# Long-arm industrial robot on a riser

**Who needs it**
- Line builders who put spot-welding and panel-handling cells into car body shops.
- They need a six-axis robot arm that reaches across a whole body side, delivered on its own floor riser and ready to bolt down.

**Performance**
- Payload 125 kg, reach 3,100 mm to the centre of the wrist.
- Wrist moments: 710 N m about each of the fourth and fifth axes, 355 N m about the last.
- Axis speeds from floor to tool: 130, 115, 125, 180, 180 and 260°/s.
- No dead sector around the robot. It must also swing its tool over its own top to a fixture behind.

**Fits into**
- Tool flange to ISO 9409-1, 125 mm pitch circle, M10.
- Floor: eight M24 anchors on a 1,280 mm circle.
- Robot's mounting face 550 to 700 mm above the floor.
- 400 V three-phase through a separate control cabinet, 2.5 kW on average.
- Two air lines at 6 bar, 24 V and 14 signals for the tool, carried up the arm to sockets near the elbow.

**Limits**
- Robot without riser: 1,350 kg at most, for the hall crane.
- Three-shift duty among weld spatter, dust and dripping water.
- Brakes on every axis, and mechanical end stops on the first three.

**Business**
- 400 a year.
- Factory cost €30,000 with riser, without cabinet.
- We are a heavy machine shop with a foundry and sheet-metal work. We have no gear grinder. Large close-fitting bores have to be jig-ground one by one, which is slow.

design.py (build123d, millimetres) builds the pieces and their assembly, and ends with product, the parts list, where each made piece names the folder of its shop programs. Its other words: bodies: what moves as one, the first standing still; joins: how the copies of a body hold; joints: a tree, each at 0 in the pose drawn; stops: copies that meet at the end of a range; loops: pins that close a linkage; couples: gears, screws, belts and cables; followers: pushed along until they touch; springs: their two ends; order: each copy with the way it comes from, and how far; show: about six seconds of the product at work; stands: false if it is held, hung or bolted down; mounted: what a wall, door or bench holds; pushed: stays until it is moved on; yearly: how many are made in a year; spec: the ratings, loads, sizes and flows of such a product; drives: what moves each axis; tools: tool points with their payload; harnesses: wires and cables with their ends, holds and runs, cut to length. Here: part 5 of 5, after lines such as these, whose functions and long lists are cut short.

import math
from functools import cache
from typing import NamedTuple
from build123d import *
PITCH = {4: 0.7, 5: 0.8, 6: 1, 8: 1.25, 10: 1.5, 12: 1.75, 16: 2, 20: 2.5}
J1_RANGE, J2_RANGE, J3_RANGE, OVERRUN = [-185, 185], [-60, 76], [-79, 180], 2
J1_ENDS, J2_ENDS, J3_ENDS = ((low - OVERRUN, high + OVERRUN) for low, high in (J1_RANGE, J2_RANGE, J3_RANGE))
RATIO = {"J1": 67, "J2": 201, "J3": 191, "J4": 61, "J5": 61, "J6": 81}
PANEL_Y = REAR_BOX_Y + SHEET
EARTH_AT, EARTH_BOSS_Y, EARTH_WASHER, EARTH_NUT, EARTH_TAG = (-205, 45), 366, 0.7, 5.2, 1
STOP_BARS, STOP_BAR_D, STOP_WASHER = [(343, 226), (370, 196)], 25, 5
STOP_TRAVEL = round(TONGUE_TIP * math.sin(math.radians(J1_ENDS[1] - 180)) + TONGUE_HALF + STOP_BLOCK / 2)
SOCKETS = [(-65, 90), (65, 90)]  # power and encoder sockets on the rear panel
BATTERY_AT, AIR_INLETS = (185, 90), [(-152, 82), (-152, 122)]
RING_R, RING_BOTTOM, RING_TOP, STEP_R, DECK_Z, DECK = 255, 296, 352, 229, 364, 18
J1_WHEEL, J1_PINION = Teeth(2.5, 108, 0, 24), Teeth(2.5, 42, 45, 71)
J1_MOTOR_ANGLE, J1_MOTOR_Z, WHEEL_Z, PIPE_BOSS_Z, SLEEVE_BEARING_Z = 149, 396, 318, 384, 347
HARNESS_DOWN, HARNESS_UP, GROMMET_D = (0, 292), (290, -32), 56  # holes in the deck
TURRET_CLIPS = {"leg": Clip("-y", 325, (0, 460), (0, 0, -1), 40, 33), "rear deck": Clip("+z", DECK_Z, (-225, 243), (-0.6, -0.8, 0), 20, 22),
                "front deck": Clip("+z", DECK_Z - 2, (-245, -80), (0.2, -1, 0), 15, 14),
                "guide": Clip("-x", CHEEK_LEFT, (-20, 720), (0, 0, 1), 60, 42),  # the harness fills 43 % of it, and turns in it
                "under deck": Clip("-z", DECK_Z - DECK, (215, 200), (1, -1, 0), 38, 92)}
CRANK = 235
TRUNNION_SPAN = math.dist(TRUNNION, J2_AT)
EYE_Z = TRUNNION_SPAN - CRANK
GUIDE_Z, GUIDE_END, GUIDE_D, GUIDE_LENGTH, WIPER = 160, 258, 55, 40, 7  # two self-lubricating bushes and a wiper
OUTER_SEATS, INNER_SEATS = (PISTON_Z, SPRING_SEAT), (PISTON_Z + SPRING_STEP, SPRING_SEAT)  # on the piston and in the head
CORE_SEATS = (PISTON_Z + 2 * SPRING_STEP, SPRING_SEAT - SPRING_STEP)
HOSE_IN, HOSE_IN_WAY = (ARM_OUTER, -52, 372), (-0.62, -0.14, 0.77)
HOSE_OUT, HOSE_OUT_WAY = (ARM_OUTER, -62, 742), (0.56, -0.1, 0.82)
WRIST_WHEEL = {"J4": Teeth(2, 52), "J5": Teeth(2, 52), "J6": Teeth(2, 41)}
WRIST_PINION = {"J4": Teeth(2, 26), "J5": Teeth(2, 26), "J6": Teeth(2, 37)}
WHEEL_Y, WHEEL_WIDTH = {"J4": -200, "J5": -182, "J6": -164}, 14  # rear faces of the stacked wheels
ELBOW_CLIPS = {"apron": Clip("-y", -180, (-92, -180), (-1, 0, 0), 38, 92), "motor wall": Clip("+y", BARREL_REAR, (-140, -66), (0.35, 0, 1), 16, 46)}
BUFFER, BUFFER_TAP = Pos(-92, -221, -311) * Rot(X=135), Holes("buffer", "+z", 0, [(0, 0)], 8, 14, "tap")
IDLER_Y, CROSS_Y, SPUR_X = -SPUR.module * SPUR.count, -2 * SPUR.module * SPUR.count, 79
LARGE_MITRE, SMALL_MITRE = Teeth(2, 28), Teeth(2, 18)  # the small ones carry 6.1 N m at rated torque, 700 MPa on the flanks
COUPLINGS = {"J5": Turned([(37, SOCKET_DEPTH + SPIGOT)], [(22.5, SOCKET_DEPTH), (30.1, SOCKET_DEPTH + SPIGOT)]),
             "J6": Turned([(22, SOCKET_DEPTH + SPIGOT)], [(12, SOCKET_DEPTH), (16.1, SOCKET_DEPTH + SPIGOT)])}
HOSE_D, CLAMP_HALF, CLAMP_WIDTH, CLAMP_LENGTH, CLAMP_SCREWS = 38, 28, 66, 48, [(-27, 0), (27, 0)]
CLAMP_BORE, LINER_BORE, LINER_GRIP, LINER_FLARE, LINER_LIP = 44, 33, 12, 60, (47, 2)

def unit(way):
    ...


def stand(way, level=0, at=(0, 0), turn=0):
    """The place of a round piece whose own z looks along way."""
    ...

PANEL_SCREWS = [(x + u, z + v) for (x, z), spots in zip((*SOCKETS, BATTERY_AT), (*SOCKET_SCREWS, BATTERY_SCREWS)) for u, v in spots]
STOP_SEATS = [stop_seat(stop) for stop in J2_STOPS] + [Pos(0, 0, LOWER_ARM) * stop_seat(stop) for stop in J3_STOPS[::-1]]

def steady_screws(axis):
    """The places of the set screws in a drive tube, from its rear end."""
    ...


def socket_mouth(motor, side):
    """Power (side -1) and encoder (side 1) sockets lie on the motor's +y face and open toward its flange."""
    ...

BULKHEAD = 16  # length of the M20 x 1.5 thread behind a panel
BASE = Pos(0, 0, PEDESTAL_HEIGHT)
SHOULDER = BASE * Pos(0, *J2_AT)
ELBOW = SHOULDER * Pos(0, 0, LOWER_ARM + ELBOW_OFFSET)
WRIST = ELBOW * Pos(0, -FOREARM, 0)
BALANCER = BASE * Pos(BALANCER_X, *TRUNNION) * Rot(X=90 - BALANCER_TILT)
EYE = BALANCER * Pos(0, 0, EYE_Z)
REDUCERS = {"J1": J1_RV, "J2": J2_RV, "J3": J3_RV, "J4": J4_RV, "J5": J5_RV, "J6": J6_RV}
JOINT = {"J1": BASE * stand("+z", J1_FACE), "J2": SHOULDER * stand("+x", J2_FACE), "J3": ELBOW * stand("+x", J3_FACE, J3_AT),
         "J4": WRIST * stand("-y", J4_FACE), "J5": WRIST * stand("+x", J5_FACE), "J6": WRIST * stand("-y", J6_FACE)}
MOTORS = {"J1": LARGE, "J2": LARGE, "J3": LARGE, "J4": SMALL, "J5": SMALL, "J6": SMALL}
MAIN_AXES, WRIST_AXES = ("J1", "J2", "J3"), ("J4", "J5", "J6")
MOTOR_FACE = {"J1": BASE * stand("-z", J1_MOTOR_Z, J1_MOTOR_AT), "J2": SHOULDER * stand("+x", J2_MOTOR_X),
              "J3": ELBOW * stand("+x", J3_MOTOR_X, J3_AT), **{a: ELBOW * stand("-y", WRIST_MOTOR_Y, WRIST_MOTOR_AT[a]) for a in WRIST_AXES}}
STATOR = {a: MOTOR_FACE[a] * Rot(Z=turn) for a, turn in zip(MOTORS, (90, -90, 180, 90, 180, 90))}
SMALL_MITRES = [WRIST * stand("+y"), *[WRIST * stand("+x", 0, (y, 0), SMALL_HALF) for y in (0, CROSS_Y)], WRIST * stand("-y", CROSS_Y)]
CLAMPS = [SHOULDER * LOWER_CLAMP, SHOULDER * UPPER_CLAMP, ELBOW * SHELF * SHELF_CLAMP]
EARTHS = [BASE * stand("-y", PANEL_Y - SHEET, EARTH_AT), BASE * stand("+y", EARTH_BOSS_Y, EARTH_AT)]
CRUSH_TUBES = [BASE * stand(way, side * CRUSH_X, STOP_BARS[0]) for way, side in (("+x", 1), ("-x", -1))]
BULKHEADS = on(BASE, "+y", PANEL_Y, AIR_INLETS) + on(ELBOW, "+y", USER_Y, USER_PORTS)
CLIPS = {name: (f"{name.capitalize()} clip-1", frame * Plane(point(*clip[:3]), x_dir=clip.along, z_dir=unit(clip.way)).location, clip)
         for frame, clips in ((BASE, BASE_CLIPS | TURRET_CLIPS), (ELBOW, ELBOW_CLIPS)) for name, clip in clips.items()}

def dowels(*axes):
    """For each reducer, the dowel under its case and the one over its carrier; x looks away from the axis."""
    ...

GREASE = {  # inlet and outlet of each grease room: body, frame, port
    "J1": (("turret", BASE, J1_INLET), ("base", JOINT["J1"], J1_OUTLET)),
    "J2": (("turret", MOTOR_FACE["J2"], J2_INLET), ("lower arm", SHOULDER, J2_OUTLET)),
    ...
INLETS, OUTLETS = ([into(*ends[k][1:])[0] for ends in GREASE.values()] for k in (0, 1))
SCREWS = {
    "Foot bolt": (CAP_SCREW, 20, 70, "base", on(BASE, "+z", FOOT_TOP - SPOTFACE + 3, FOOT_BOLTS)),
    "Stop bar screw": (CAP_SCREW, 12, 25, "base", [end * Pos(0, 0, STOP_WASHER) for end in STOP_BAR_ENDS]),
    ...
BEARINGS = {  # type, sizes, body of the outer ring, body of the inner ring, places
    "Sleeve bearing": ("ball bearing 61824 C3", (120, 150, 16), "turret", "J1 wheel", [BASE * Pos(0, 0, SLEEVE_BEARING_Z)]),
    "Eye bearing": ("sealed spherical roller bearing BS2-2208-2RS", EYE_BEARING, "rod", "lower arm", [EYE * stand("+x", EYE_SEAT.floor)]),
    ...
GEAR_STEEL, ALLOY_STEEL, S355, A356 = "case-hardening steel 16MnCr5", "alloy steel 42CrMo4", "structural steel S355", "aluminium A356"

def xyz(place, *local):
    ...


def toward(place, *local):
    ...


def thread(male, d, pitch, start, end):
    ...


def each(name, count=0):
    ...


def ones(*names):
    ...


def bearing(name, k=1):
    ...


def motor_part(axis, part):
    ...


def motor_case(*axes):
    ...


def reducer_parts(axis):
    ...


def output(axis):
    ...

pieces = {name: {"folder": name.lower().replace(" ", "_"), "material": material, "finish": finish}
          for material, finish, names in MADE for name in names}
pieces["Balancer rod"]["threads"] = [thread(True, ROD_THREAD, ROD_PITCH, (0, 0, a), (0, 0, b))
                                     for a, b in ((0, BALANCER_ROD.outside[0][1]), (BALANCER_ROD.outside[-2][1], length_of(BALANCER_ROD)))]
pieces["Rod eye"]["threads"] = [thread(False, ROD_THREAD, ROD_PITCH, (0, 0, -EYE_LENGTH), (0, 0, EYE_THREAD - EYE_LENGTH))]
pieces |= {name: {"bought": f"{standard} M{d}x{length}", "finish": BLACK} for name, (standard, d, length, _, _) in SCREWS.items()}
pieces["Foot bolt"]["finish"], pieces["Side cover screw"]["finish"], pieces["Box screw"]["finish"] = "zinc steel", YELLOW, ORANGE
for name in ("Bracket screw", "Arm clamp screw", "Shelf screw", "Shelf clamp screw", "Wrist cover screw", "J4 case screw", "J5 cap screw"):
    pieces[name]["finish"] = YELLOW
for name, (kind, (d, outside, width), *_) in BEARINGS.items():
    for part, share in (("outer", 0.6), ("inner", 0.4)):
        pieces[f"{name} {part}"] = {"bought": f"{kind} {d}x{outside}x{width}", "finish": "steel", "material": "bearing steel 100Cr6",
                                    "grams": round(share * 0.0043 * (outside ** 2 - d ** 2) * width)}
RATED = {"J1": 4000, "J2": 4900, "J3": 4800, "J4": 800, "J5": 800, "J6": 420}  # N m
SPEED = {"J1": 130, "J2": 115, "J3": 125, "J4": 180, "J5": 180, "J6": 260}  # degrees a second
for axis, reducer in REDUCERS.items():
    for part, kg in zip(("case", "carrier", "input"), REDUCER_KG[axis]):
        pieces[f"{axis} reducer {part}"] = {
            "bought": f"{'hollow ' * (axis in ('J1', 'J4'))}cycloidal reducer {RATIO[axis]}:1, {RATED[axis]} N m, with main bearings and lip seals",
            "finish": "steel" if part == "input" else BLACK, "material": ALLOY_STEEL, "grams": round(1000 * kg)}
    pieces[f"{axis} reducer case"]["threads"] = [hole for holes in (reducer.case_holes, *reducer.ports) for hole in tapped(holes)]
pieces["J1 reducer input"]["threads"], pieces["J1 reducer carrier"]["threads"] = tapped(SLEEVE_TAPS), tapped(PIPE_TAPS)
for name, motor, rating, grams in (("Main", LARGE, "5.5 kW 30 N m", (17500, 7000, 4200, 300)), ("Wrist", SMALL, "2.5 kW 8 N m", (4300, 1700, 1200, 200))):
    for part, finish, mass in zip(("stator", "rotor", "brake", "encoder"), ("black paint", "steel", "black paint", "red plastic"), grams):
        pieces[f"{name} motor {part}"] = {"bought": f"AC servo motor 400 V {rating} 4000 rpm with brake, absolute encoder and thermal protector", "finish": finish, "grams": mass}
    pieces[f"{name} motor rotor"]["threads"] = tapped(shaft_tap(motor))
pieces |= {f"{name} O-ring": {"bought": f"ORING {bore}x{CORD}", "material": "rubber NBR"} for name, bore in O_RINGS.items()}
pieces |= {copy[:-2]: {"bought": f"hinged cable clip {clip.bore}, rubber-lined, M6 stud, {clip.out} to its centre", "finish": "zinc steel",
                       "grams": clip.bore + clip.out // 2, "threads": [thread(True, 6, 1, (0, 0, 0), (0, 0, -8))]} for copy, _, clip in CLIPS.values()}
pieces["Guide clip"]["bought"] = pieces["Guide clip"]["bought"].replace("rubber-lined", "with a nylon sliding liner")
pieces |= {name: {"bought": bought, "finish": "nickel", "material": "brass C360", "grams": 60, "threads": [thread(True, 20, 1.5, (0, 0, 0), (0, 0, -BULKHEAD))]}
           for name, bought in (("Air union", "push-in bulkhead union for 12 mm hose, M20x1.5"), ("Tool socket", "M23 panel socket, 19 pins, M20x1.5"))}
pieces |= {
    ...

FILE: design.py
    "Deck grommet": {"bought": f"split conduit grommet {HOSE_D}x{GROMMET_D}x{DECK}", "finish": "grey rubber", "material": "rubber NBR", "grams": 25},
    "Clamp liner": {"bought": f"split flanged clamp insert {LINER_BORE}x{CLAMP_BORE}x{CLAMP_LENGTH} with flared mouths", "finish": "grey rubber",
                    "material": "rubber NBR", "grams": 28},
    "Buffer": {"bought": "rubber stop buffer 30x10 on an M8 stud", "finish": "black rubber", "grams": 22, "threads": [thread(True, 8, PITCH[8], (0, 0, 0), (0, 0, -10))]},
    "Trunnion bush": {"bought": "oil-filled flanged bronze bush 40x46x25, flange 52x3", "finish": "bronze", "material": "phosphor bronze", "grams": 100},
    "Gear room seal": {"bought": "radial lip seal 55x72x8", "finish": "black rubber", "material": "rubber NBR", "grams": 25},
    "Wrist seal": {"bought": "radial lip seal 40x52x5", "finish": "black rubber", "material": "rubber NBR", "grams": 10},
    **{name: {"bought": f"hardened and lapped mitre gear, module {teeth.module}, {teeth.count} teeth", "finish": "steel", "material": GEAR_STEEL, "grams": grams}
       for name, teeth, grams in (("Large mitre gear", LARGE_MITRE, 190), ("Small mitre gear", SMALL_MITRE, 55))}}

bodies = {
    "base": [],
    "stop block": ["Stop block-1"],
    "turret": [*ones("Turret", "Stop dog", "Cable pipe", "J2 reducer case", "J2 adapter", "J1 cover", "Cover stay", "J2 cover"), *output("J1"),
               *motor_case("J1", "J2"), *each("Pipe O-ring", 2), *each("Trunnion pin", 2), *each("Deck grommet", 2),
               "J2 cover pad-1", *each("Pipe bush", 2)],
    "J1 wheel": ones("Centre wheel", "J1 reducer input", "Sleeve spacer"),
    "J1 rotor": [motor_part("J1", "rotor"), *ones("J1 pinion", "J1 pinion washer")],
    "lower arm": [*ones("Lower arm", "Crank pin", "Pin washer", "Lower bracket", "Upper bracket"), *output("J2"), *output("J3"),
                  *each("Eye spacer", 2), *each("Clamp half", 4), *each("Clamp liner", 2), *each("Stop pad", 3), "Short stop pad-1"],
    **{f"{a} rotor": [motor_part(a, "rotor"), f"{a} reducer input-1"] for a in ("J2", "J3")},
    "can": [*ones("Balancer can", "Balancer head", "Rod wiper", "Jack nut", "Outer spring", "Inner spring", "Core spring"),
            *each("Guide bush", 2), *each("Trunnion bush", 2)],
    "rod": [*ones("Balancer rod", "Piston", "Piston nut", "Rod eye"), *each("Rod lock washer", 2)],
    "elbow": [*ones("Elbow housing", "J3 reducer case", "J3 adapter", "Bearing plate", "Plate O-ring", "Gear room seal", "Forearm", "J4 reducer case",
                    "Wrist motor cover", "J3 cover", "Shelf", "Buffer"), *motor_case("J3", *WRIST_AXES), *each("Clinch nut", 4), *each("J3 cover pad", 2),
              "Clamp half-5", "Clamp half-6", "Clamp liner-3", *each("J4 case washer", 12),
              "Air union-3", "Air union-4", "Tool socket-1", *each("Lock nut", 5)[2:]],
    **{f"{a} rotor": [motor_part(a, "rotor"), f"{a} pinion-1", f"Pinion washer-{k}"] for k, a in enumerate(WRIST_AXES, 1)},
    "J4 shaft": [*ones("J4 wheel", "J4 tube", "J4 reducer input", "Outer steady bush"), *each("J4 stub", 2)],
    "wrist": [*ones("Wrist body", "Wrist seal"), *output("J4"), *output("J5")],
    "J5 shaft": [*ones("J5 wheel", "J5 stub", "J5 tube", "J5 coupling", "J5 shaft", "Gear spacer", "Large mitre gear", "Large mitre shim", "J6 shaft shim"),
                 *each("Steady bush", 2)],
    "J6 shaft": ones("J6 wheel", "J6 stub", "J6 tube", "J6 coupling", "J6 shaft", "J6 shaft spacer", "Small mitre gear", "Gear pin"),
    "J5 input": ["J5 reducer input-1", "Large mitre gear-2", "Large mitre shim-2"],
    "hand": [*ones("Tilting housing", "J5 reducer case", "J5 cap", "J6 reducer case", "Idler stud", "Idler washer", "Side gasket", "Side cover"),
             *each("Quill", 2), *each("Quill shim", 2), "J6 case shim-1"],
    "rear cross shaft": ["Cross shaft-1", "Small mitre gear-2", "Gear pin-2", "Cross shaft shim-1"],
    "idler": ["Idler-1"],
    "front cross shaft": ["Cross shaft-2", "Small mitre gear-3", "Gear pin-3", "Cross shaft shim-2"],
    "J6 input": ["J6 reducer input-1", "Small mitre gear-4", "Gear pin-4"],
    "flange": ["Tool flange-1", *output("J6")]}
for body, clips in (("turret", TURRET_CLIPS), ("elbow", ELBOW_CLIPS)):
    bodies[body] += [CLIPS[name][0] for name in clips]
for k, ((inlet_body, *_), (outlet_body, *_)) in enumerate(GREASE.values(), 1):
    bodies[inlet_body].append(f"Grease nipple-{k}")
    bodies[outlet_body].append(f"Grease plug-{k}")
DOWELS = dict(zip(each("Main dowel", 6) + each("Wrist dowel", 6), ones(  # and the piece that each is pressed into
    "Base", "Turret", "Turret", "Lower arm", "Elbow housing", "Lower arm",
    "Forearm", "Wrist body", "Tilting housing", "Wrist body", "Tilting housing", "Tool flange")))
for copy, seat in DOWELS.items():
    next((copies for copies in bodies.values() if seat in copies), bodies["base"]).append(copy)
for name, screw in SCREWS.items():
    bodies[screw[3]] += each(name)
for name, (_, _, outer_body, inner_body, places) in BEARINGS.items():
    bodies[outer_body] += each(f"{name} outer", len(places))
    bodies[inner_body] += each(f"{name} inner", len(places))

BEARING_SEATS = {  # housing and shaft, where the ring is pressed
    "Sleeve bearing": (None, "J1 reducer input-1"), "Eye bearing": ("Rod eye-1", None),
    "J4 wheel bearing": (None, "J4 wheel-1"), "J5 wheel bearing": ("J4 wheel-1", "J5 wheel-1"),
    "J6 wheel bearing": ("J5 wheel-1", "J6 wheel-1"), "J6 tail bearing": (None, "J6 wheel-1"),
    "J5 rear bearing": (None, "J5 shaft-1"), "J5 front bearing": (None, "J5 shaft-1"),
    "J6 shaft bearing": (None, "J6 shaft-1"), "Rear quill bearing": (None, "Cross shaft-1"),
    "Front quill bearing": (None, "Cross shaft-2"), "Support bearing": ("Wrist body-1", None), "Idler bearing": (None, "Idler stud-1")}
joins = [
    # MAG fillet welds on the pedestal, spot welds on the stay; the drive tubes are TIG-welded, dressed flush at the stubs,
    # straightened to 0.1 and balanced to ISO 21940 G6.3
    ["Drum-1", "Floor flange-1", "weld"], ["Top plate-1", "Drum-1", "weld"],
    *[[rib_copy, other, "weld"] for rib_copy in each("Pedestal rib", 4) for other in ("Floor flange-1", "Drum-1")],
    *[[f"{a} stub-1", f"{a} tube-1", "weld"] for a in WRIST_AXES], ["J4 stub-2", "J4 tube-1", "weld"], ["Cover stay-1", "J1 cover-1", "weld"],
    *[[f"{a} coupling-1", f"{a} tube-1", "weld"] for a in COUPLINGS],
    # Retaining compound; the pads and the box gasket are self-adhesive
    ["Box gasket-1", "Base-1", "glue"],
    *[[bush, "J5 tube-1", "glue"] for bush in each("Steady bush", 2)], ["Outer steady bush-1", "J4 tube-1", "glue"],
    *[[copy, "J5 shaft-1", "glue"] for copy in ("Large mitre gear-1", *each("J6 shaft bearing outer", 2))],
    ["Idler bearing outer-1", "Idler-1", "glue"], ["J2 cover pad-1", "J2 cover-1", "glue"], *[[pad, "J3 cover-1", "glue"] for pad in each("J3 cover pad", 2)],
    *[[ring_copy, seat, "press"] for name, seats in BEARING_SEATS.items() for k in range(len(BEARINGS[name][4]))
      for ring_copy, seat in zip(bearing(name, k + 1), seats) if seat],
    *[[copy, seat, "press"] for copy, seat in DOWELS.items()],
    *[[copy, seat, "press"] for seat, copies in {
        "Top plate-1": each("Foot dowel", 2), "Turret-1": each("Deck grommet", 2), "Cable pipe-1": each("Pipe bush", 2),
        "Crush tube-1": each("Crush tube bush", 2), "Crush tube-2": each("Crush tube bush", 4)[2:], "Stop bar-1": each("Crush tube bush", 4),
        "Balancer can-1": each("Trunnion bush", 2), "Balancer head-1": [*each("Guide bush", 2), "Rod wiper-1"],
        "Lower arm-1": each("Eye spacer", 2), "Bearing plate-1": ["Gear room seal-1"],
        "Wrist motor cover-1": each("Clinch nut", 2), "J3 cover-1": ["Clinch nut-3", "Clinch nut-4"],
        "Wrist body-1": ["Wrist seal-1"], "Tilting housing-1": ["Idler stud-1"],
        "J5 reducer input-1": ["Large mitre gear-2"], "Connector box-1": each("Panel nut", len(PANEL_SCREWS)),
        **{shaft: [f"Small mitre gear-{k}", f"Gear pin-{k}"]
           for k, shaft in enumerate(("J6 shaft-1", "Cross shaft-1", "Cross shaft-2", "J6 reducer input-1"), 1)}}.items()
      for copy in copies]]


def hinge(name, parent, body, place, travel=None, way=1):
    return {"name": name, "type": "hinge", "on": parent, "moves": body, "at": xyz(place), "axis": toward(place, 0, 0, way),
            **({"range": travel} if travel else {})}


def spindle(body, parent, place):
    return hinge(body, parent, body, place)


STROKE = math.sqrt(TRUNNION_SPAN ** 2 + CRANK ** 2 - 2 * TRUNNION_SPAN * CRANK * math.cos(math.radians(J2_ENDS[1]))) - EYE_Z
joints = [
    hinge("J1", "base", "turret", JOINT["J1"], J1_RANGE),
    {"name": "J1 stop", "type": "slide", "on": "base", "moves": "stop block", "at": xyz(BASE, 0, *STOP_BARS[0]), "axis": [1, 0, 0],
     "range": [-STOP_TRAVEL, STOP_TRAVEL]},
    hinge("J2", "turret", "lower arm", JOINT["J2"], J2_RANGE),
    # Measured from the lower arm. The controller counts J3 from the horizon and narrows it with J2, to 352 in all
    hinge("J3", "lower arm", "elbow", JOINT["J3"], J3_RANGE, -1),
    hinge("J4", "elbow", "wrist", JOINT["J4"], [-360, 360]),
    hinge("J5", "wrist", "hand", JOINT["J5"], [-125, 125]),
    hinge("J6", "hand", "flange", JOINT["J6"], [-360, 360]),
    hinge("balancer swing", "turret", "can", BALANCER * stand("+x"), [-23, 23]),
    {"name": "balancer stroke", "type": "slide", "on": "can", "moves": "rod", "at": xyz(BALANCER, 0, 0, GUIDE_Z), "axis": toward(BALANCER),
     "range": [0, math.ceil(STROKE)]},
    spindle("J1 wheel", "turret", BASE * Pos(0, 0, SLEEVE_BEARING_Z)),
    *[spindle(f"{a} rotor", "turret" if a in ("J1", "J2") else "elbow", MOTOR_FACE[a]) for a in MOTORS],
    *[spindle(f"{a} shaft", "elbow", ELBOW * stand("-y", WHEEL_Y[a])) for a in WRIST_AXES],
    spindle("J5 input", "wrist", JOINT["J5"]),
    *[spindle(body, "hand", WRIST * stand("+x", SPUR_X, (y, 0))) for body, y in (("rear cross shaft", 0), ("idler", IDLER_Y), ("front cross shaft", CROSS_Y))],
    spindle("J6 input", "hand", JOINT["J6"])]


def geared(follows, drive, ratio, follower, driver):
    return {"follows": follows, "drive": drive, "ratio": ratio, "between": [follower, driver]}


def reduced(follows, axis, sign, turning="carrier"):
    return geared(follows, axis, sign * RATIO[axis], f"{axis} reducer input-1", f"{axis} reducer {turning}-1") | {"unit": True}


# The wrist is a differential: the J5 shaft also turns once with J4, and the J6 shaft once each with J4 and J5.
couples = [
    reduced("J1 wheel", "J1", -1), geared("J1 rotor", "J1 wheel", J1_WHEEL.count / J1_PINION.count, "J1 pinion-1", "Centre wheel-1"),
    reduced("J2 rotor", "J2", 1), reduced("J3 rotor", "J3", 1), reduced("J4 shaft", "J4", 1),
    reduced("J5 input", "J5", -1, "case"), geared("J5 shaft", "J5 input", -1, "Large mitre gear-1", "Large mitre gear-2"),
    reduced("J6 input", "J6", 1), geared("front cross shaft", "J6 input", -1, "Small mitre gear-3", "Small mitre gear-4"),
    geared("idler", "front cross shaft", -1, "Idler-1", "Cross shaft-2"), geared("rear cross shaft", "idler", -1, "Cross shaft-1", "Idler-1"),
    geared("J6 shaft", "rear cross shaft", 1, "Small mitre gear-1", "Small mitre gear-2"),
    *[geared(f"{a} rotor", f"{a} shaft", -WRIST_WHEEL[a].count / WRIST_PINION[a].count, f"{a} pinion-1", f"{a} wheel-1") for a in WRIST_AXES]]


def put(copies, way=None, travel=60):
    """One step of the order; way is where the copies come from."""
    step = {"put": [copies] if isinstance(copies, str) else copies}
    return step | {"from": list(unit(way)) if isinstance(way, str) else way, "travel": travel} if way else step


def hand_in(copy, *path):
    """A step of several straight moves, counted from the copy's place outward."""
    return {"put": [copy], "path": [list(move) for move in path]}


def drive_in(name, *numbers):
    _, _, length, _, places = SCREWS[name]
    return put([f"{name}-{k}" for k in numbers] or each(name), toward(places[numbers[0] - 1 if numbers else 0]), length + 5)


def aside(name, steps, way, travel):
    return [{"group": name, "steps": steps}, put(f"@{name}", way, travel)]


def fit_motor(axis, gear, screw, travel):
    out = toward(MOTOR_FACE[axis])
    return aside(f"{axis} motor", [put([motor_part(axis, part) for part in ("stator", "rotor", "brake", "encoder")]), put(motor_part(axis, "O-ring"), out),
                                   *[put(copy, out) for copy in gear], drive_in(screw)], toward(MOTOR_FACE[axis], 0, 0, -1), travel)


def fit_clips(names):
    return [put(CLIPS[name][0], toward(CLIPS[name][1]), 50 if CLIPS[name][2].way == "-z" else 10) for name in names]


def fit_dowel(axis, part):
    k = 2 * list(REDUCERS).index(axis) + (part == "carrier")
    return put(list(DOWELS)[k], toward(dowels(*REDUCERS)[k]), 15)


def fit_nipple(room):
    k = list(GREASE).index(room)
    return put(f"Grease nipple-{k + 1}", toward(INLETS[k]), 15)


def fit_plug(room):
    k = list(GREASE).index(room)
    return put(f"Grease plug-{k + 1}", toward(OUTLETS[k]), 15)


def fit_stop_pads():
    return [step for k, (pad, seat) in enumerate(zip([*each("Stop pad", 3), "Short stop pad-1"], STOP_SEATS))
            for step in (put(pad, toward(seat), 15), drive_in("Stop pad screw", 2 * k + 1, 2 * k + 2))]


def under_beam(copy):
    """Handed in from the left under the turret's beam, and set in line with the crank pin."""
    return hand_in(copy, (-48, 0, 0), (0, 21, -110), (-420, 0, 0))


def fit_mitre(k, way):
    return [put(f"Small mitre gear-{k}", way), put(f"Gear pin-{k}", toward(SMALL_MITRES[k - 1], 1, 0, 0), 25)]


def fit_quill(k, bearings):
    return aside(f"quill {k}", [put(f"Cross shaft-{k}"), put(f"Cross shaft shim-{k}", "-x", 80), put(bearing(bearings, 1), "-x", 80),
                                put(f"Quill-{k}", "-x", 80), put(bearing(bearings, 2), "-x"), *fit_mitre(k + 1, "-x"),
                                put(f"Quill shim-{k}", "-x", 80)], "+x", 100)


def fit_crush_tube(k):
    return aside(f"crush tube {k}", [put(f"Crush tube-{k}"), put(f"Crush tube bush-{2 * k - 1}", toward(CRUSH_TUBES[k - 1], 0, 0, -1)),
                                     put(f"Crush tube bush-{2 * k}", toward(CRUSH_TUBES[k - 1]))], "+z", 60)


def lock_steadies(axis):
    return [drive_in(f"{axis} steady screw", k + 1) for k in range(len(steady_screws(axis)))]


AHEAD, BEHIND = toward(BALANCER), toward(BALANCER, 0, 0, -1)
order = [
    put("Floor flange-1"), put("Drum-1", "+z"), put(each("Pedestal rib", 4), "+z", 600), put("Top plate-1", "+z"), put(each("Foot dowel", 2), "+z"),

    *aside("base", [
        put("Base-1"), hand_in("Base clip-1", (0, 0, 30), (0, 230, 0)),
        put("Stop block-1", "+z", 80), *fit_crush_tube(1), *fit_crush_tube(2), put(each("Stop bar", 2), "+x", 530),
        put(each("Stop bar washer", 2), "+x"), drive_in("Stop bar screw", 1, 2), put(each("Stop bar washer", 4)[2:], "-x"), drive_in("Stop bar screw", 3, 4),
        fit_dowel("J1", "case"), put(reducer_parts("J1")[:2], "+z"), drive_in("J1 case screw"),
        *aside("J1 sleeve", [  # it comes loose with the reducer, and stands on the press's table while its bearing goes on
            put("J1 reducer input-1"), put("Centre wheel-1", "+z"), drive_in("Wheel screw"),
            put("Sleeve spacer-1", "+z"), put(bearing("Sleeve bearing"), "+z")], "+z", 80), put("J1 O-ring-1", "+z"),
        *aside("turret", [put("Turret-1"), fit_dowel("J1", "carrier"), fit_dowel("J2", "case"), *fit_clips(TURRET_CLIPS),
                          put("Stop dog-1", "-z"), drive_in("Stop dog screw")], "+z", 130),
        drive_in("J1 carrier bolt"),
        *aside("cable pipe", [put("Cable pipe-1"), put("Pipe O-ring-1", "+z", 190), put("Pipe O-ring-2", "+z", 30),
                              put("Pipe bush-1", "-z"), put("Pipe bush-2", "+z")], "-z", 410), drive_in("Pipe screw")], "+z", 60),
    *[step for side in ((1, 2, 7, 8), (3, 4, 5, 6)) for step in (put([f"Foot washer-{k}" for k in side], "+z", 20), drive_in("Foot bolt", *side))],
    fit_nipple("J1"), fit_plug("J1"),
    *fit_motor("J1", ones("J1 pinion", "J1 pinion washer"), "J1 pinion screw", 100), drive_in("J1 motor screw"),
    put(reducer_parts("J2")[:2], "+x", 100), drive_in("J2 case screw"), put("J2 O-ring-1", "+x", 20),
    *aside("lower arm", [put("Lower arm-1"), fit_dowel("J2", "carrier"), fit_dowel("J3", "carrier"), fit_plug("J2"), fit_plug("J3"),
                         *fit_stop_pads()], "+x", 30), drive_in("J2 carrier bolt"),
    *aside("J2 adapter", [put("J2 adapter-1"), fit_nipple("J2")], "-x", 60), drive_in("Adapter screw"),
    *fit_motor("J2", ones("J2 reducer input"), "J2 input screw", 200), drive_in("J2 motor screw"),
    *aside("balancer", [  # closed in a press
        put("Balancer head-1"), put("Guide bush-1", BEHIND), put("Guide bush-2", AHEAD, 120), put("Rod wiper-1", AHEAD, 80),
        put("Core spring-1", BEHIND, 160), put("Inner spring-1", BEHIND, 450), put("Outer spring-1", BEHIND, 450),
        *aside("piston", [put("Piston-1"), put("Balancer rod-1", AHEAD, 70), put("Rod lock washer-1", BEHIND), put("Piston nut-1", BEHIND)], BEHIND, 480),
        put("Rod lock washer-2", AHEAD),  # a fitting sleeve takes the flats through the wiper
        *aside("eye", [put("Rod eye-1"), put(bearing("Eye bearing"), "+x")], AHEAD, 60),
        put("Balancer can-1", BEHIND, 450), drive_in("Can screw"), put("Trunnion bush-1", "+x"), put("Trunnion bush-2", "-x"),
        *aside("jack screw", [put("Jack screw-1"), put("Jack nut-1", AHEAD, 30)], BEHIND, 20)], "+z", 250),
    put("Trunnion pin-1", "+x", 80), put("Trunnion pin-2", "-x", 80), drive_in("Trunnion screw"),
    under_beam("Eye spacer-1"), put("Eye spacer-2", "+x", 45),  # the jack screw lines the eye up with them
    put("Crank pin-1", "+x", 140), under_beam("Pin washer-1"), under_beam("Crank pin screw-1"),
    put("J3 O-ring-1", "-x", 20), put(reducer_parts("J3")[:2], "-x", 100), drive_in("J3 carrier bolt"),
    *aside("elbow", [
        put("Elbow housing-1"),
        *aside("wrist wheels", [
            put("J6 wheel-1"), put(bearing("J6 tail bearing"), "+y"),
            *aside("J5 wheel", [put("J5 wheel-1"), put(bearing("J6 wheel bearing"), "+y")], "-y", 100),
            *aside("J4 wheel", [put("J4 wheel-1"), put(bearing("J4 wheel bearing", 1), "-y", 100), put(bearing("J4 wheel bearing", 2), "-y", 100),
                                put(bearing("J5 wheel bearing"), "+y")], "-y", 100)], "-y", 130),
        *aside("bearing plate", [put("Bearing plate-1"), put("Gear room seal-1", "-y"), put("Plate O-ring-1", "+y", 30)], "-y", 100),
        drive_in("Plate screw"), put("Forearm-1", "-y"), drive_in("Forearm screw"), fit_nipple("gear room"), fit_plug("gear room"),
        fit_dowel("J3", "case"), fit_dowel("J4", "case")], "-x", 100),
    *aside("J3 adapter", [put("J3 adapter-1"), fit_nipple("J3")], "-x", 300), drive_in("J3 case screw"),
    *fit_motor("J3", ones("J3 reducer input"), "J3 input screw", 380), drive_in("J3 motor screw"),
    *aside("J4 tube", [put("J4 tube-1"), put("Outer steady bush-1", "-y", 560), *lock_steadies("J4"),
                       put("J4 stub-1", "+y"), put("J4 stub-2", "-y")], "-y", 1250),
    *aside("J5 tube", [put("J5 tube-1"), put("Steady bush-2", "+y", 380), put("Steady bush-1", "-y", 500), *lock_steadies("J5"),
                       put("J5 stub-1", "+y"), put("J5 coupling-1", "-y")], "-y", 1300),
    *aside("J6 tube", [put("J6 tube-1"), put("J6 stub-1", "+y"), put("J6 coupling-1", "-y")], "-y", 1400),
    *aside("wrist", [
        put("Wrist body-1"), fit_dowel("J4", "carrier"), fit_dowel("J5", "carrier"), fit_plug("J5"),
        *aside("wrist shafts", [
            put("J5 shaft-1"), put(bearing("J5 rear bearing"), "+y", 70), put(bearing("J5 front bearing"), "-y", 110),
            put("Large mitre shim-1", "-y", 90), put("Gear spacer-1", "-y", 90), put("Large mitre gear-1", "-y"), put("J6 shaft shim-1", "-y", 80),
            *aside("J6 shaft", [put("J6 shaft-1"), put(bearing("J6 shaft bearing", 2), "-y", 80), put("J6 shaft spacer-1", "-y"),
                                put(bearing("J6 shaft bearing", 1), "-y"), *fit_mitre(1, "-y")], "-y", 300)], "+y", 220),
        put("J4 O-ring-1", "+y"), put(reducer_parts("J4"), "+y"), drive_in("J4 carrier bolt"),
        put(bearing("Support bearing"), "+x"), put("Wrist seal-1", "+x"), put("Tilting housing-1", "-y", 220), put("J5 O-ring-1", "-x"),
        fit_dowel("J5", "case"), fit_dowel("J6", "case"),
        *aside("J5 reducer", [put(reducer_parts("J5")), put("Large mitre shim-2", "+x"), put("Large mitre gear-2", "+x")], "-x", 90),
        drive_in("J5 carrier bolt"), *fit_quill(1, "Rear quill bearing"), *fit_quill(2, "Front quill bearing"), drive_in("Quill screw"),
        drive_in("J5 case screw"), put("J5 cap-1", "-x"), drive_in("J5 cap screw"), fit_nipple("J5"),
        put("Idler stud-1", "+x"),
        *aside("idler", [put("Idler-1"), put(bearing("Idler bearing"), "+x")], "+x", 40), put("Idler washer-1", "+x"), drive_in("Idler screw"),
        put("Side gasket-1", "+x"), put("Side cover-1", "+x"), drive_in("Side cover screw"), fit_plug("J6"), put("J6 case shim-1", "-y"),
        *aside("J6 reducer", [put(reducer_parts("J6")), *fit_mitre(4, "+y"),  # an anvil backs the input shaft through the carrier's open bore
                              put("J6 O-ring-1", "-y"), *aside("tool flange", [put("Tool flange-1"), fit_dowel("J6", "carrier")], "-y", 60),
                              drive_in("J6 carrier bolt")], "-y", 70),
        drive_in("J6 case screw"), fit_nipple("J6"), fit_nipple("J4"), fit_plug("J4")], "-y", 140),
    *[step for half in (range(1, 7), range(7, 13)) for step in (put([f"J4 case washer-{k}" for k in half], "+y", 20), drive_in("J4 case screw", *half))],
    # The wrist motors come last: until then each wheel can be turned through its motor's opening, to find the spline
    *[step for k, a in enumerate(WRIST_AXES, 1) for step in fit_motor(a, [f"{a} pinion-1", f"Pinion washer-{k}"], f"{a} pinion screw", 110)],
    drive_in("Wrist motor screw"),
    *[put(copy, "+y", 30) for copy in ("Earth stud-1", "Toothed washer-2", "Earth nut-3", "Box gasket-1")],
    *fit_clips(ELBOW_CLIPS), put("Buffer-1", toward(BUFFER), 15),
    put(ones("Lower bracket", "Upper bracket"), "+x"), drive_in("Bracket screw"), put("Shelf-1", "+x", 20), drive_in("Shelf screw"),
    *[put(copy, toward(place, 1, 0, 0)) for layer in (each("Clamp half", 6)[::2], each("Clamp liner", 3), each("Clamp half", 6)[1::2])
      for copy, place in zip(layer, CLAMPS)],  # the harness is laid into the open liners
    drive_in("Arm clamp screw", 1, 2), drive_in("Arm clamp screw", 3, 4), drive_in("Shelf clamp screw"),
    put(each("Deck grommet", 2), "-z", 30), put("Earth nut-4", "+y", 30),
    *aside("connector box", [put("Connector box-1"), put(each("Panel nut", len(PANEL_SCREWS)), "-y", 10),
                             put(ones("Power socket", "Encoder socket", "Battery box"), "+y", 70), drive_in("Panel screw"),
                             drive_in("Earth screw"), *[put(copy, "-y", 30) for copy in ("Toothed washer-1", "Earth nut-1", "Earth nut-2")],
                             put(each("Air union", 2), "+y"), put(each("Lock nut", 2), "-y")], "+y", 80),
    drive_in("Rim screw"), drive_in("Box screw", 1, 2), drive_in("Box screw", 3, 4),
    put("Hatch-1", "-x"), drive_in("Hatch screw"),
    {"group": "J1 cover", "steps": [put("J1 cover-1"), put("Cover stay-1", "+y")]}, hand_in("@J1 cover", (0, 0, 60), (-260, 0, 0)), drive_in("J1 cover screw"),
    *aside("J2 cover", [put("J2 cover-1"), put("J2 cover pad-1", "-z", 10)], "-x", 260), drive_in("J2 cover screw"),
    *aside("J3 cover", [put("J3 cover-1"), put(["Clinch nut-3", "Clinch nut-4", "J3 cover pad-2"], "+y", 10),
                        put("J3 cover pad-1", "-y", 10)], "-z", 200), drive_in("J3 cover screw"),
    *aside("wrist motor cover", [put("Wrist motor cover-1"), put(each("Clinch nut", 2), "+y", 10),
                                 put(["Air union-3", "Air union-4", "Tool socket-1"], "+y"), put(each("Lock nut", 5)[2:], "-y")], "+z", 280),
    drive_in("Wrist cover screw"), drive_in("Wrist cover side screw")]

# Electrics. The controller stands in a cabinet of its own; it holds every board, and its two cables plug into the base.
#   400 V three-phase, one servo amplifier an axis, through the power socket and fine-stranded single cores. At 1.55 N m an amp, J2 and J3
#   hold the worst pose with 18.2 and 17.7 A, losses included; J1 averages 12 A (46 A peak each), and J4 to J6 take 5 A (13 A peak).
#   Each amplifier limits its current, and trips on its motor's thermal protector.
#   24 V brake supply, one safe output an axis: J1 to J3 1.4 A, J4 to J6 0.7 A.
#   Power socket: U, V, W and PE of J1 to J3 fill the twelve 40 A pins; those of J4 to J6, and then the six brakes, the 16 A pins.
#   Motor plugs: U, V, W and PE on the power contacts 1 to 4 (M40: 70 A, to 16 mm2; M17: 14 A), the brake on the signal contacts 5 and 6.
#   5 V encoder supply, 0.3 A an axis on a thicker pair of cores, and a serial pair to each encoder input; encoder socket, screened twisted pairs.
#   Every signal cable is screened, and its drain wire has a pin at both ends, through which the cabinet earths it.
#   6 V from the battery box keeps the encoders' turn counts while the cabinet is off or unplugged.
#   24 V for the tool, 1.5 A, with seven inputs and seven outputs; encoder socket, two cores and two cables, tool socket.
#   Two air lines, 6 bar.
#   The stop buttons on cabinet and pendant open the amplifiers' contactors and the brake supply: the springs apply all six brakes.
POWER = {"J1": (4, 12, 1.4), "J2": (6, 18.2, 1.4), "J3": (6, 17.7, 1.4), **dict.fromkeys(WRIST_AXES, (1, 5, 0.7))}  # mm2, amps of motor and brake


def motor_end(axis, side):
    plug = "M12 8" if side > 0 else "M40 6" if axis in MAIN_AXES else "M17 7"
    return {"on": motor_part(axis, "brake"), "by": plug, "at": xyz(STATOR[axis], *socket_mouth(MOTORS[axis], side)), "out": toward(STATOR[axis]),
            "keyed": "by the length of its branch and an axis label", **({"exit": [-1, 0, 0]} if axis == "J6" else {})}  # angled plugs


def panel_end(name, pins, at, amps, aside=0):
    return {"on": "Connector box-1", "drawn": f"{name} socket-1", "by": f"heavy-duty {pins}", "at": xyz(BASE, at[0] + aside, PANEL_Y - 10, at[1]),
            "out": [0, -1, 0], "row": [1, 0, 0], "amps": amps, "fitted_in_place": True, "keyed": "coding pins"}


def breakout(frame, at, along):
    return {"at": xyz(frame, *at), "along": along}


def led(frame, *points):
    return [xyz(frame, *p) for p in points]


def covered(cover, *via):
    return {"via": list(via), "cover": cover}


def motor_wires(k, axis):
    size, amps, brake = POWER[axis]
    block_of = "40 A pins" if axis in MAIN_AXES else "16 A pins"
    phases = ((f"{axis}_U", "brown", amps), (f"{axis}_V", "black", amps), (f"{axis}_W", "grey", amps), ("PE", "green-yellow", 0))
    return [*[[net, f"{block_of}.{4 * (k % 3) + pin}", f"{axis} power.{pin}", f"{size} mm2 {colour} flex 600 V", load]
              for pin, (net, colour, load) in enumerate(phases, 1)],
            *[[f"{axis}_{net}", f"16 A pins.{12 + 2 * k + pin}", f"{axis} power.{4 + pin}", f"0.75 mm2 {colour} flex 600 V", brake]
              for pin, (net, colour) in enumerate((("BR+", "red"), ("BR-", "blue")), 1)]]


SUPPLY_CORE, SIGNAL_CORE = 0.5, 0.14  # mm2
ENCODER_CORES = (("5V", "red", SUPPLY_CORE, 0.3), ("0V", "black", SUPPLY_CORE, 0.3), ("RD", "white", SIGNAL_CORE, 0.02),
                 ("XRD", "green", SIGNAL_CORE, 0.02), ("ENCODER_SCREEN", "blue", SIGNAL_CORE, 0),
                 ("BAT", "orange", SIGNAL_CORE, 0.01), ("BAT0", "grey", SIGNAL_CORE, 0.01))


def encoder_cable(k, axis):
    return {"kind": f"7x{SIGNAL_CORE} screened twisted-pair robot cable", "d": 6.1, "from": "jackets", "to": f"{axis} encoder",
            "cores": [[net if "BAT" in net else f"{axis}_{net}", str(7 * k + pin), str(pin), f"{colour} {size} mm2", load]
                      for pin, (net, colour, size, load) in enumerate(ENCODER_CORES, 1)]}


def tool_cable(first, kind, amps):
    cores = [*[(f"{kind}{k}", amps) for k in range(1, 8)], (f"{kind}_SCREEN", 0)]
    return {"kind": "8x0.14 screened robot cable", "from": "encoders", "to": "tool",
            "cores": [[f"TOOL_{net}", str(30 + pin), str(pin), "black", load] for pin, (net, load) in enumerate(cores, first)]}


TAILS = {"J1": ("rear deck", 180, 255), "J2": ("J2", 145, 140), "J4": ("motor wall", 135, 185), "J5": ("J5", 135, 94), "J6": ("J6", 130, 160)}  # from; power, encoder
harness = {
    # It is drawn in through the open tunnel; the split grommets, the earth nuts and the connector box close behind it
    "name": "Arm", "after": "Clamp liner-3",
    "ends": {
        "40 A pins": panel_end("Power", 14, SOCKETS[0], 40, -24),  # 13 and 14 are the frame's earth screws
        "16 A pins": panel_end("Power", 24, SOCKETS[0], 16, 24), "encoders": panel_end("Encoder", 72, SOCKETS[1], 10),
        **{name: {"on": stud, "by": "ring M6", "at": xyz(place, 0, 0, EARTH_WASHER + EARTH_NUT), "out": [1, 0, 0], "row": toward(place)}
           for name, stud, place in zip(("box earth", "base earth"), ("Earth screw-1", "Earth stud-1"), EARTHS)},
        "battery": {"on": "Battery box-1", "by": "lead", "at": xyz(BASE, BATTERY_AT[0] - 37, 385, 120), "out": [-1, 0, 0], "row": [0, 1, 0], "pitch": 4},
        "splices": {"by": "splice", "at": xyz(BASE, 100, 365, 110), "along": [-0.7, -0.7, 0], "row": [0, 0, 1], "pitch": 6},
        "jackets": {"by": "strip", "at": xyz(BASE, 50, 325, 85), "along": [-0.6, -0.8, 0]},
        **{f"{a} {name}": motor_end(a, side) for a in MOTORS for name, side in (("power", -1), ("encoder", 1))},
        **{f"air {k}": {"on": f"Air union-{k}", "by": "fitting", "at": xyz(place, 0, 0, -BULKHEAD), "out": toward(place, 0, 0, -1)}
           for k, place in enumerate(BULKHEADS[:4], 1)},
        "tool": {"on": "Wrist motor cover-1", "drawn": "Tool socket-1", "by": "M23 19", "at": xyz(BULKHEADS[4], 0, 0, -BULKHEAD), "out": [0, -1, 0],
                 "fitted_in_place": True}},
    "holds": {
        **{name: {"by": copy, "at": xyz(place, 0, 0, clip.out), "along": toward(place, 1, 0, 0)}
           for name, (copy, place, clip) in CLIPS.items() if name != "guide"},
        **{name: {"by": f"Deck grommet-{k}", "at": xyz(BASE, *at, DECK_Z - DECK / 2), "along": [0, 0, way]}
           for k, (name, at, way) in enumerate((("down", HARNESS_DOWN, -1), ("up", HARNESS_UP, 1)), 1)},
        **{name: {"by": f"Clamp liner-{k}", "at": xyz(place), "along": toward(place)}
           for k, (name, place) in enumerate(zip(("lower clamp", "upper clamp", "shelf clamp"), CLAMPS), 1)},
        "air in": breakout(BASE, (-85, 325, 75), [0.8, -0.6, 0]), "earths": breakout(BASE, (-125, 380, 45), [0.9, -0.4, 0]),
        "power": breakout(BASE, (-50, 345, 110), [0.3, -1, 0]), "J2": breakout(BASE, (-114, -200, 580), [0.1, -0.1, 1]),
        "elbow": breakout(ELBOW, (-192, -150, -178), [0, 1, 0]), "user": breakout(ELBOW, (-180, -50, -115), [0, 0.8, 0.6]),
        "J3": breakout(ELBOW, (-48, -98, -387), [1, 0, 0]), "J5": breakout(ELBOW, (-20, -114, -11), [1, 0, 0]),
        "J6": breakout(ELBOW, (-172, -85, -145), [0.45, 0.6, 0.65])},
    "runs": [
        ["40 A pins", 95, "power"], ["16 A pins", 85, "power"], covered("ties", "power", 160, "base"),
        ["box earth", 88, "earths", 110, *led(BASE, (-95, 370, 70)), "40 A pins"], ["base earth", 74, "earths"],
        covered("twisted", "encoders", 105, "jackets"), ["jackets", 122, "base"],
        ["battery", 60, "splices", 75, "jackets"], ["air 1", 124, "air in", 137, "base"], ["air 2", 134, "air in"],
        # Through J1 the wires lie greased and untied in a loose braid. Only the 660 that stand along the axis twist, by 280 degrees a metre
        # at the end of the range, so no cable is thicker than 6.1, which bears 295, and the motors have single cores, which bear 700
        covered("braid", "base", 1520, *led(BASE, (0, 110, 48), (0, 0, 160), (0, 0, 390), (-22, -10, 510), (-52, -18, 620), (-62, -20, 720),
                                            (-66, 20, 805), (-70, 110, 835), (-68, 205, 790), (-55, 275, 680), (-22, 292, 555)), "leg"),
        ["leg", 105, "down"],
        covered("sleeve", "leg", 288, *led(BASE, (-80, 292, 381)), "rear deck", 342, *led(BASE, (-270, 140, 384), (-270, 20, 384)),
                "front deck", 315, *led(BASE, (-180, -185, 450)), "J2"),
        covered(f"grey sleeve {HOSE_D - 1}", "down", 300, *led(BASE, (80, 278, 255)), "under deck", 315, *led(BASE, (285, 55, 250)), "up", 630, "lower clamp",
                815, *led(SHOULDER, HOSE_IN, (255, -60, 480), (255, -55, 630), HOSE_OUT), "upper clamp",
                620, *led(ELBOW, (400, -137, -222), (400, -222, -100)), "shelf clamp", 395, *led(ELBOW, (98, -290, -129), (0, -285, -178)), "apron"),
        covered("ties", "apron", 180, "elbow", 345, *led(ELBOW, (-195, -80, -240), (-180, -85, -340)), "J3"),
        ["elbow", 80, "J6"], ["elbow", 142, "motor wall", 142, "J5"], ["elbow", 125, "user", 110, "tool"], ["user", 125, "air 3"], ["user", 125, "air 4"],
        *[run for a, (start, power, encoder) in TAILS.items() for run in (covered("sleeve", start, power, f"{a} power"), [start, encoder, f"{a} encoder"])],
        covered("sleeve", "J3", 235, *led(ELBOW, (15, -85, -380), (42, -38, -360), (22, 10, -340)), "J3 power"),
        ["J3", 184, *led(ELBOW, (-8, -87, -378), (6, -60, -358), (-8, -33, -338)), "J3 encoder"]],
    "wires": [
        ["PE", "40 A pins.13", "box earth.1", "4 mm2 green-yellow"], ["PE", "40 A pins.14", "base earth.1", "4 mm2 green-yellow"],
        *[wire for k, a in enumerate(MOTORS) for wire in motor_wires(k, a)],
        *[[f"TOOL_{net}", f"encoders.{30 + pin}", f"tool.{pin}", f"0.5 mm2 {colour} flex 600 V", 1.5]
          for pin, (net, colour) in enumerate((("24V", "red"), ("0V", "blue")), 1)],
        *[[net, f"battery.{pin}", f"splices.{pin}", f"0.5 mm2 {colour}", load] for pin, (net, colour, _, load) in enumerate(ENCODER_CORES[5:], 1)],
        *[[net, f"splices.{int(pin) - 5}" if "BAT" in net else f"encoders.{5 * k + int(pin)}", f"jackets.{core}", wire, load]
          for k, a in enumerate(MOTORS) for net, core, pin, wire, load in encoder_cable(k, a)["cores"]]],
    "cables": [
        *[encoder_cable(k, a) for k, a in enumerate(MOTORS)], tool_cable(3, "IN", 0.02), tool_cable(11, "OUT", 0.2),
        *[{"kind": "grey PU hose 12x8", "d": 12, "from": f"air {k}", "to": f"air {k + 2}"} for k in (1, 2)]]}

ROBOT_KG, PEDESTAL_KG, MEAN_WATTS = 1190, 890, 2500  # the pedestal's mass is an estimate
LOAD_AHEAD, LOAD_ASIDE = 577, 289  # the furthest that the payload's centre may lie from the wrist centre and from J6
product = {
    "name": "Six-axis industrial robot, 125 kg and 3100 mm, on a pedestal",
    "yearly": 400,
    "pieces": pieces, "bodies": bodies, "joins": joins, "joints": joints, "couples": couples,
    "loops": [{"between": ["rod", "lower arm"], "at": xyz(EYE), "axis": [1, 0, 0]}],
    "springs": [{"copy": copy, "from": ["can", xyz(BALANCER, 0, 0, seats[1])], "to": ["rod", xyz(BALANCER, 0, 0, seats[0])]}
                for copy, seats in (("Outer spring-1", OUTER_SEATS), ("Inner spring-1", INNER_SEATS), ("Core spring-1", CORE_SEATS))],
    # The J6 motor turns with J4 as well as with J5
    "drives": [{"joint": a, "by": [motor_part(a, "stator"), motor_part(a, "rotor")], "rated": RATED[a], "peak": 2.5 * RATED[a], "speed": SPEED[a],
                "brake": True, **({"with": {"J5": "J4", "J6": "J5"}[a]} if a in COUPLINGS else {})} for a in MOTORS],
    "tools": [{"on": "Tool flange-1", "at": xyz(WRIST, 0, -LOAD_AHEAD, 0), "payload_kg": 125}],
    "followers": [{"joint": "J1 stop", "between": ["Stop block-1", "Stop dog-1"], "pushed": True}],
    "stops": [{"joint": joint, "at": at, "between": between} for joint, at, between in (
        *[("J1 stop", side * STOP_TRAVEL, ["Stop block-1", f"Crush tube bush-{k}"]) for side, k in ((-1, 3), (1, 1))],
        ("J2", J2_ENDS[0], ["Stop pad-1", "Turret-1"]), ("J2", J2_ENDS[1], ["Stop pad-2", "Turret-1"]),
        ("J3", J3_ENDS[0], ["Elbow housing-1", "Short stop pad-1"]), ("J3", J3_ENDS[1], ["Elbow housing-1", "Stop pad-3"]))],
    "order": order, "harnesses": [harness],
    "show": [
        {"move": {"J1": -55, "J2": 40, "J3": 10, "J5": 60}, "seconds": 1.2},
        {"move": {"J2": 55, "J3": 15, "J5": 50, "J6": 90}, "seconds": 0.7},
        {"move": {"J1": 0, "J2": -20, "J3": 5, "J4": 90, "J5": -40, "J6": 0}, "seconds": 1.3},
        {"move": {"J1": 80, "J2": 35, "J3": 20, "J4": 180, "J5": -75, "J6": -180}, "seconds": 1.4},
        {"move": {a: 0 for a in MOTORS}, "seconds": 1.5}],
    "stands": False, "mounted": ["Floor flange-1"],
    "spec": {"grams": 1000 * (ROBOT_KG + PEDESTAL_KG), "volts": 400, "watts": MEAN_WATTS, "mates": [["Tool flange-1", "PCD 125"]],
             "flows": [{"of": "air", "bar": 6, "in": xyz(BULKHEADS[k], 0, 0, 15), "out": xyz(BULKHEADS[k + 2], 0, 0, 15), "bore": 6} for k in (0, 1)],
             # The payload at its furthest: 710 N m on J5 and 355 N m on J6
             "loads": [{"on": "Tool flange-1", "newtons": 1230, "way": [0, 0, -1], "at": xyz(WRIST, LOAD_ASIDE, -LOAD_AHEAD, 0)}]}}
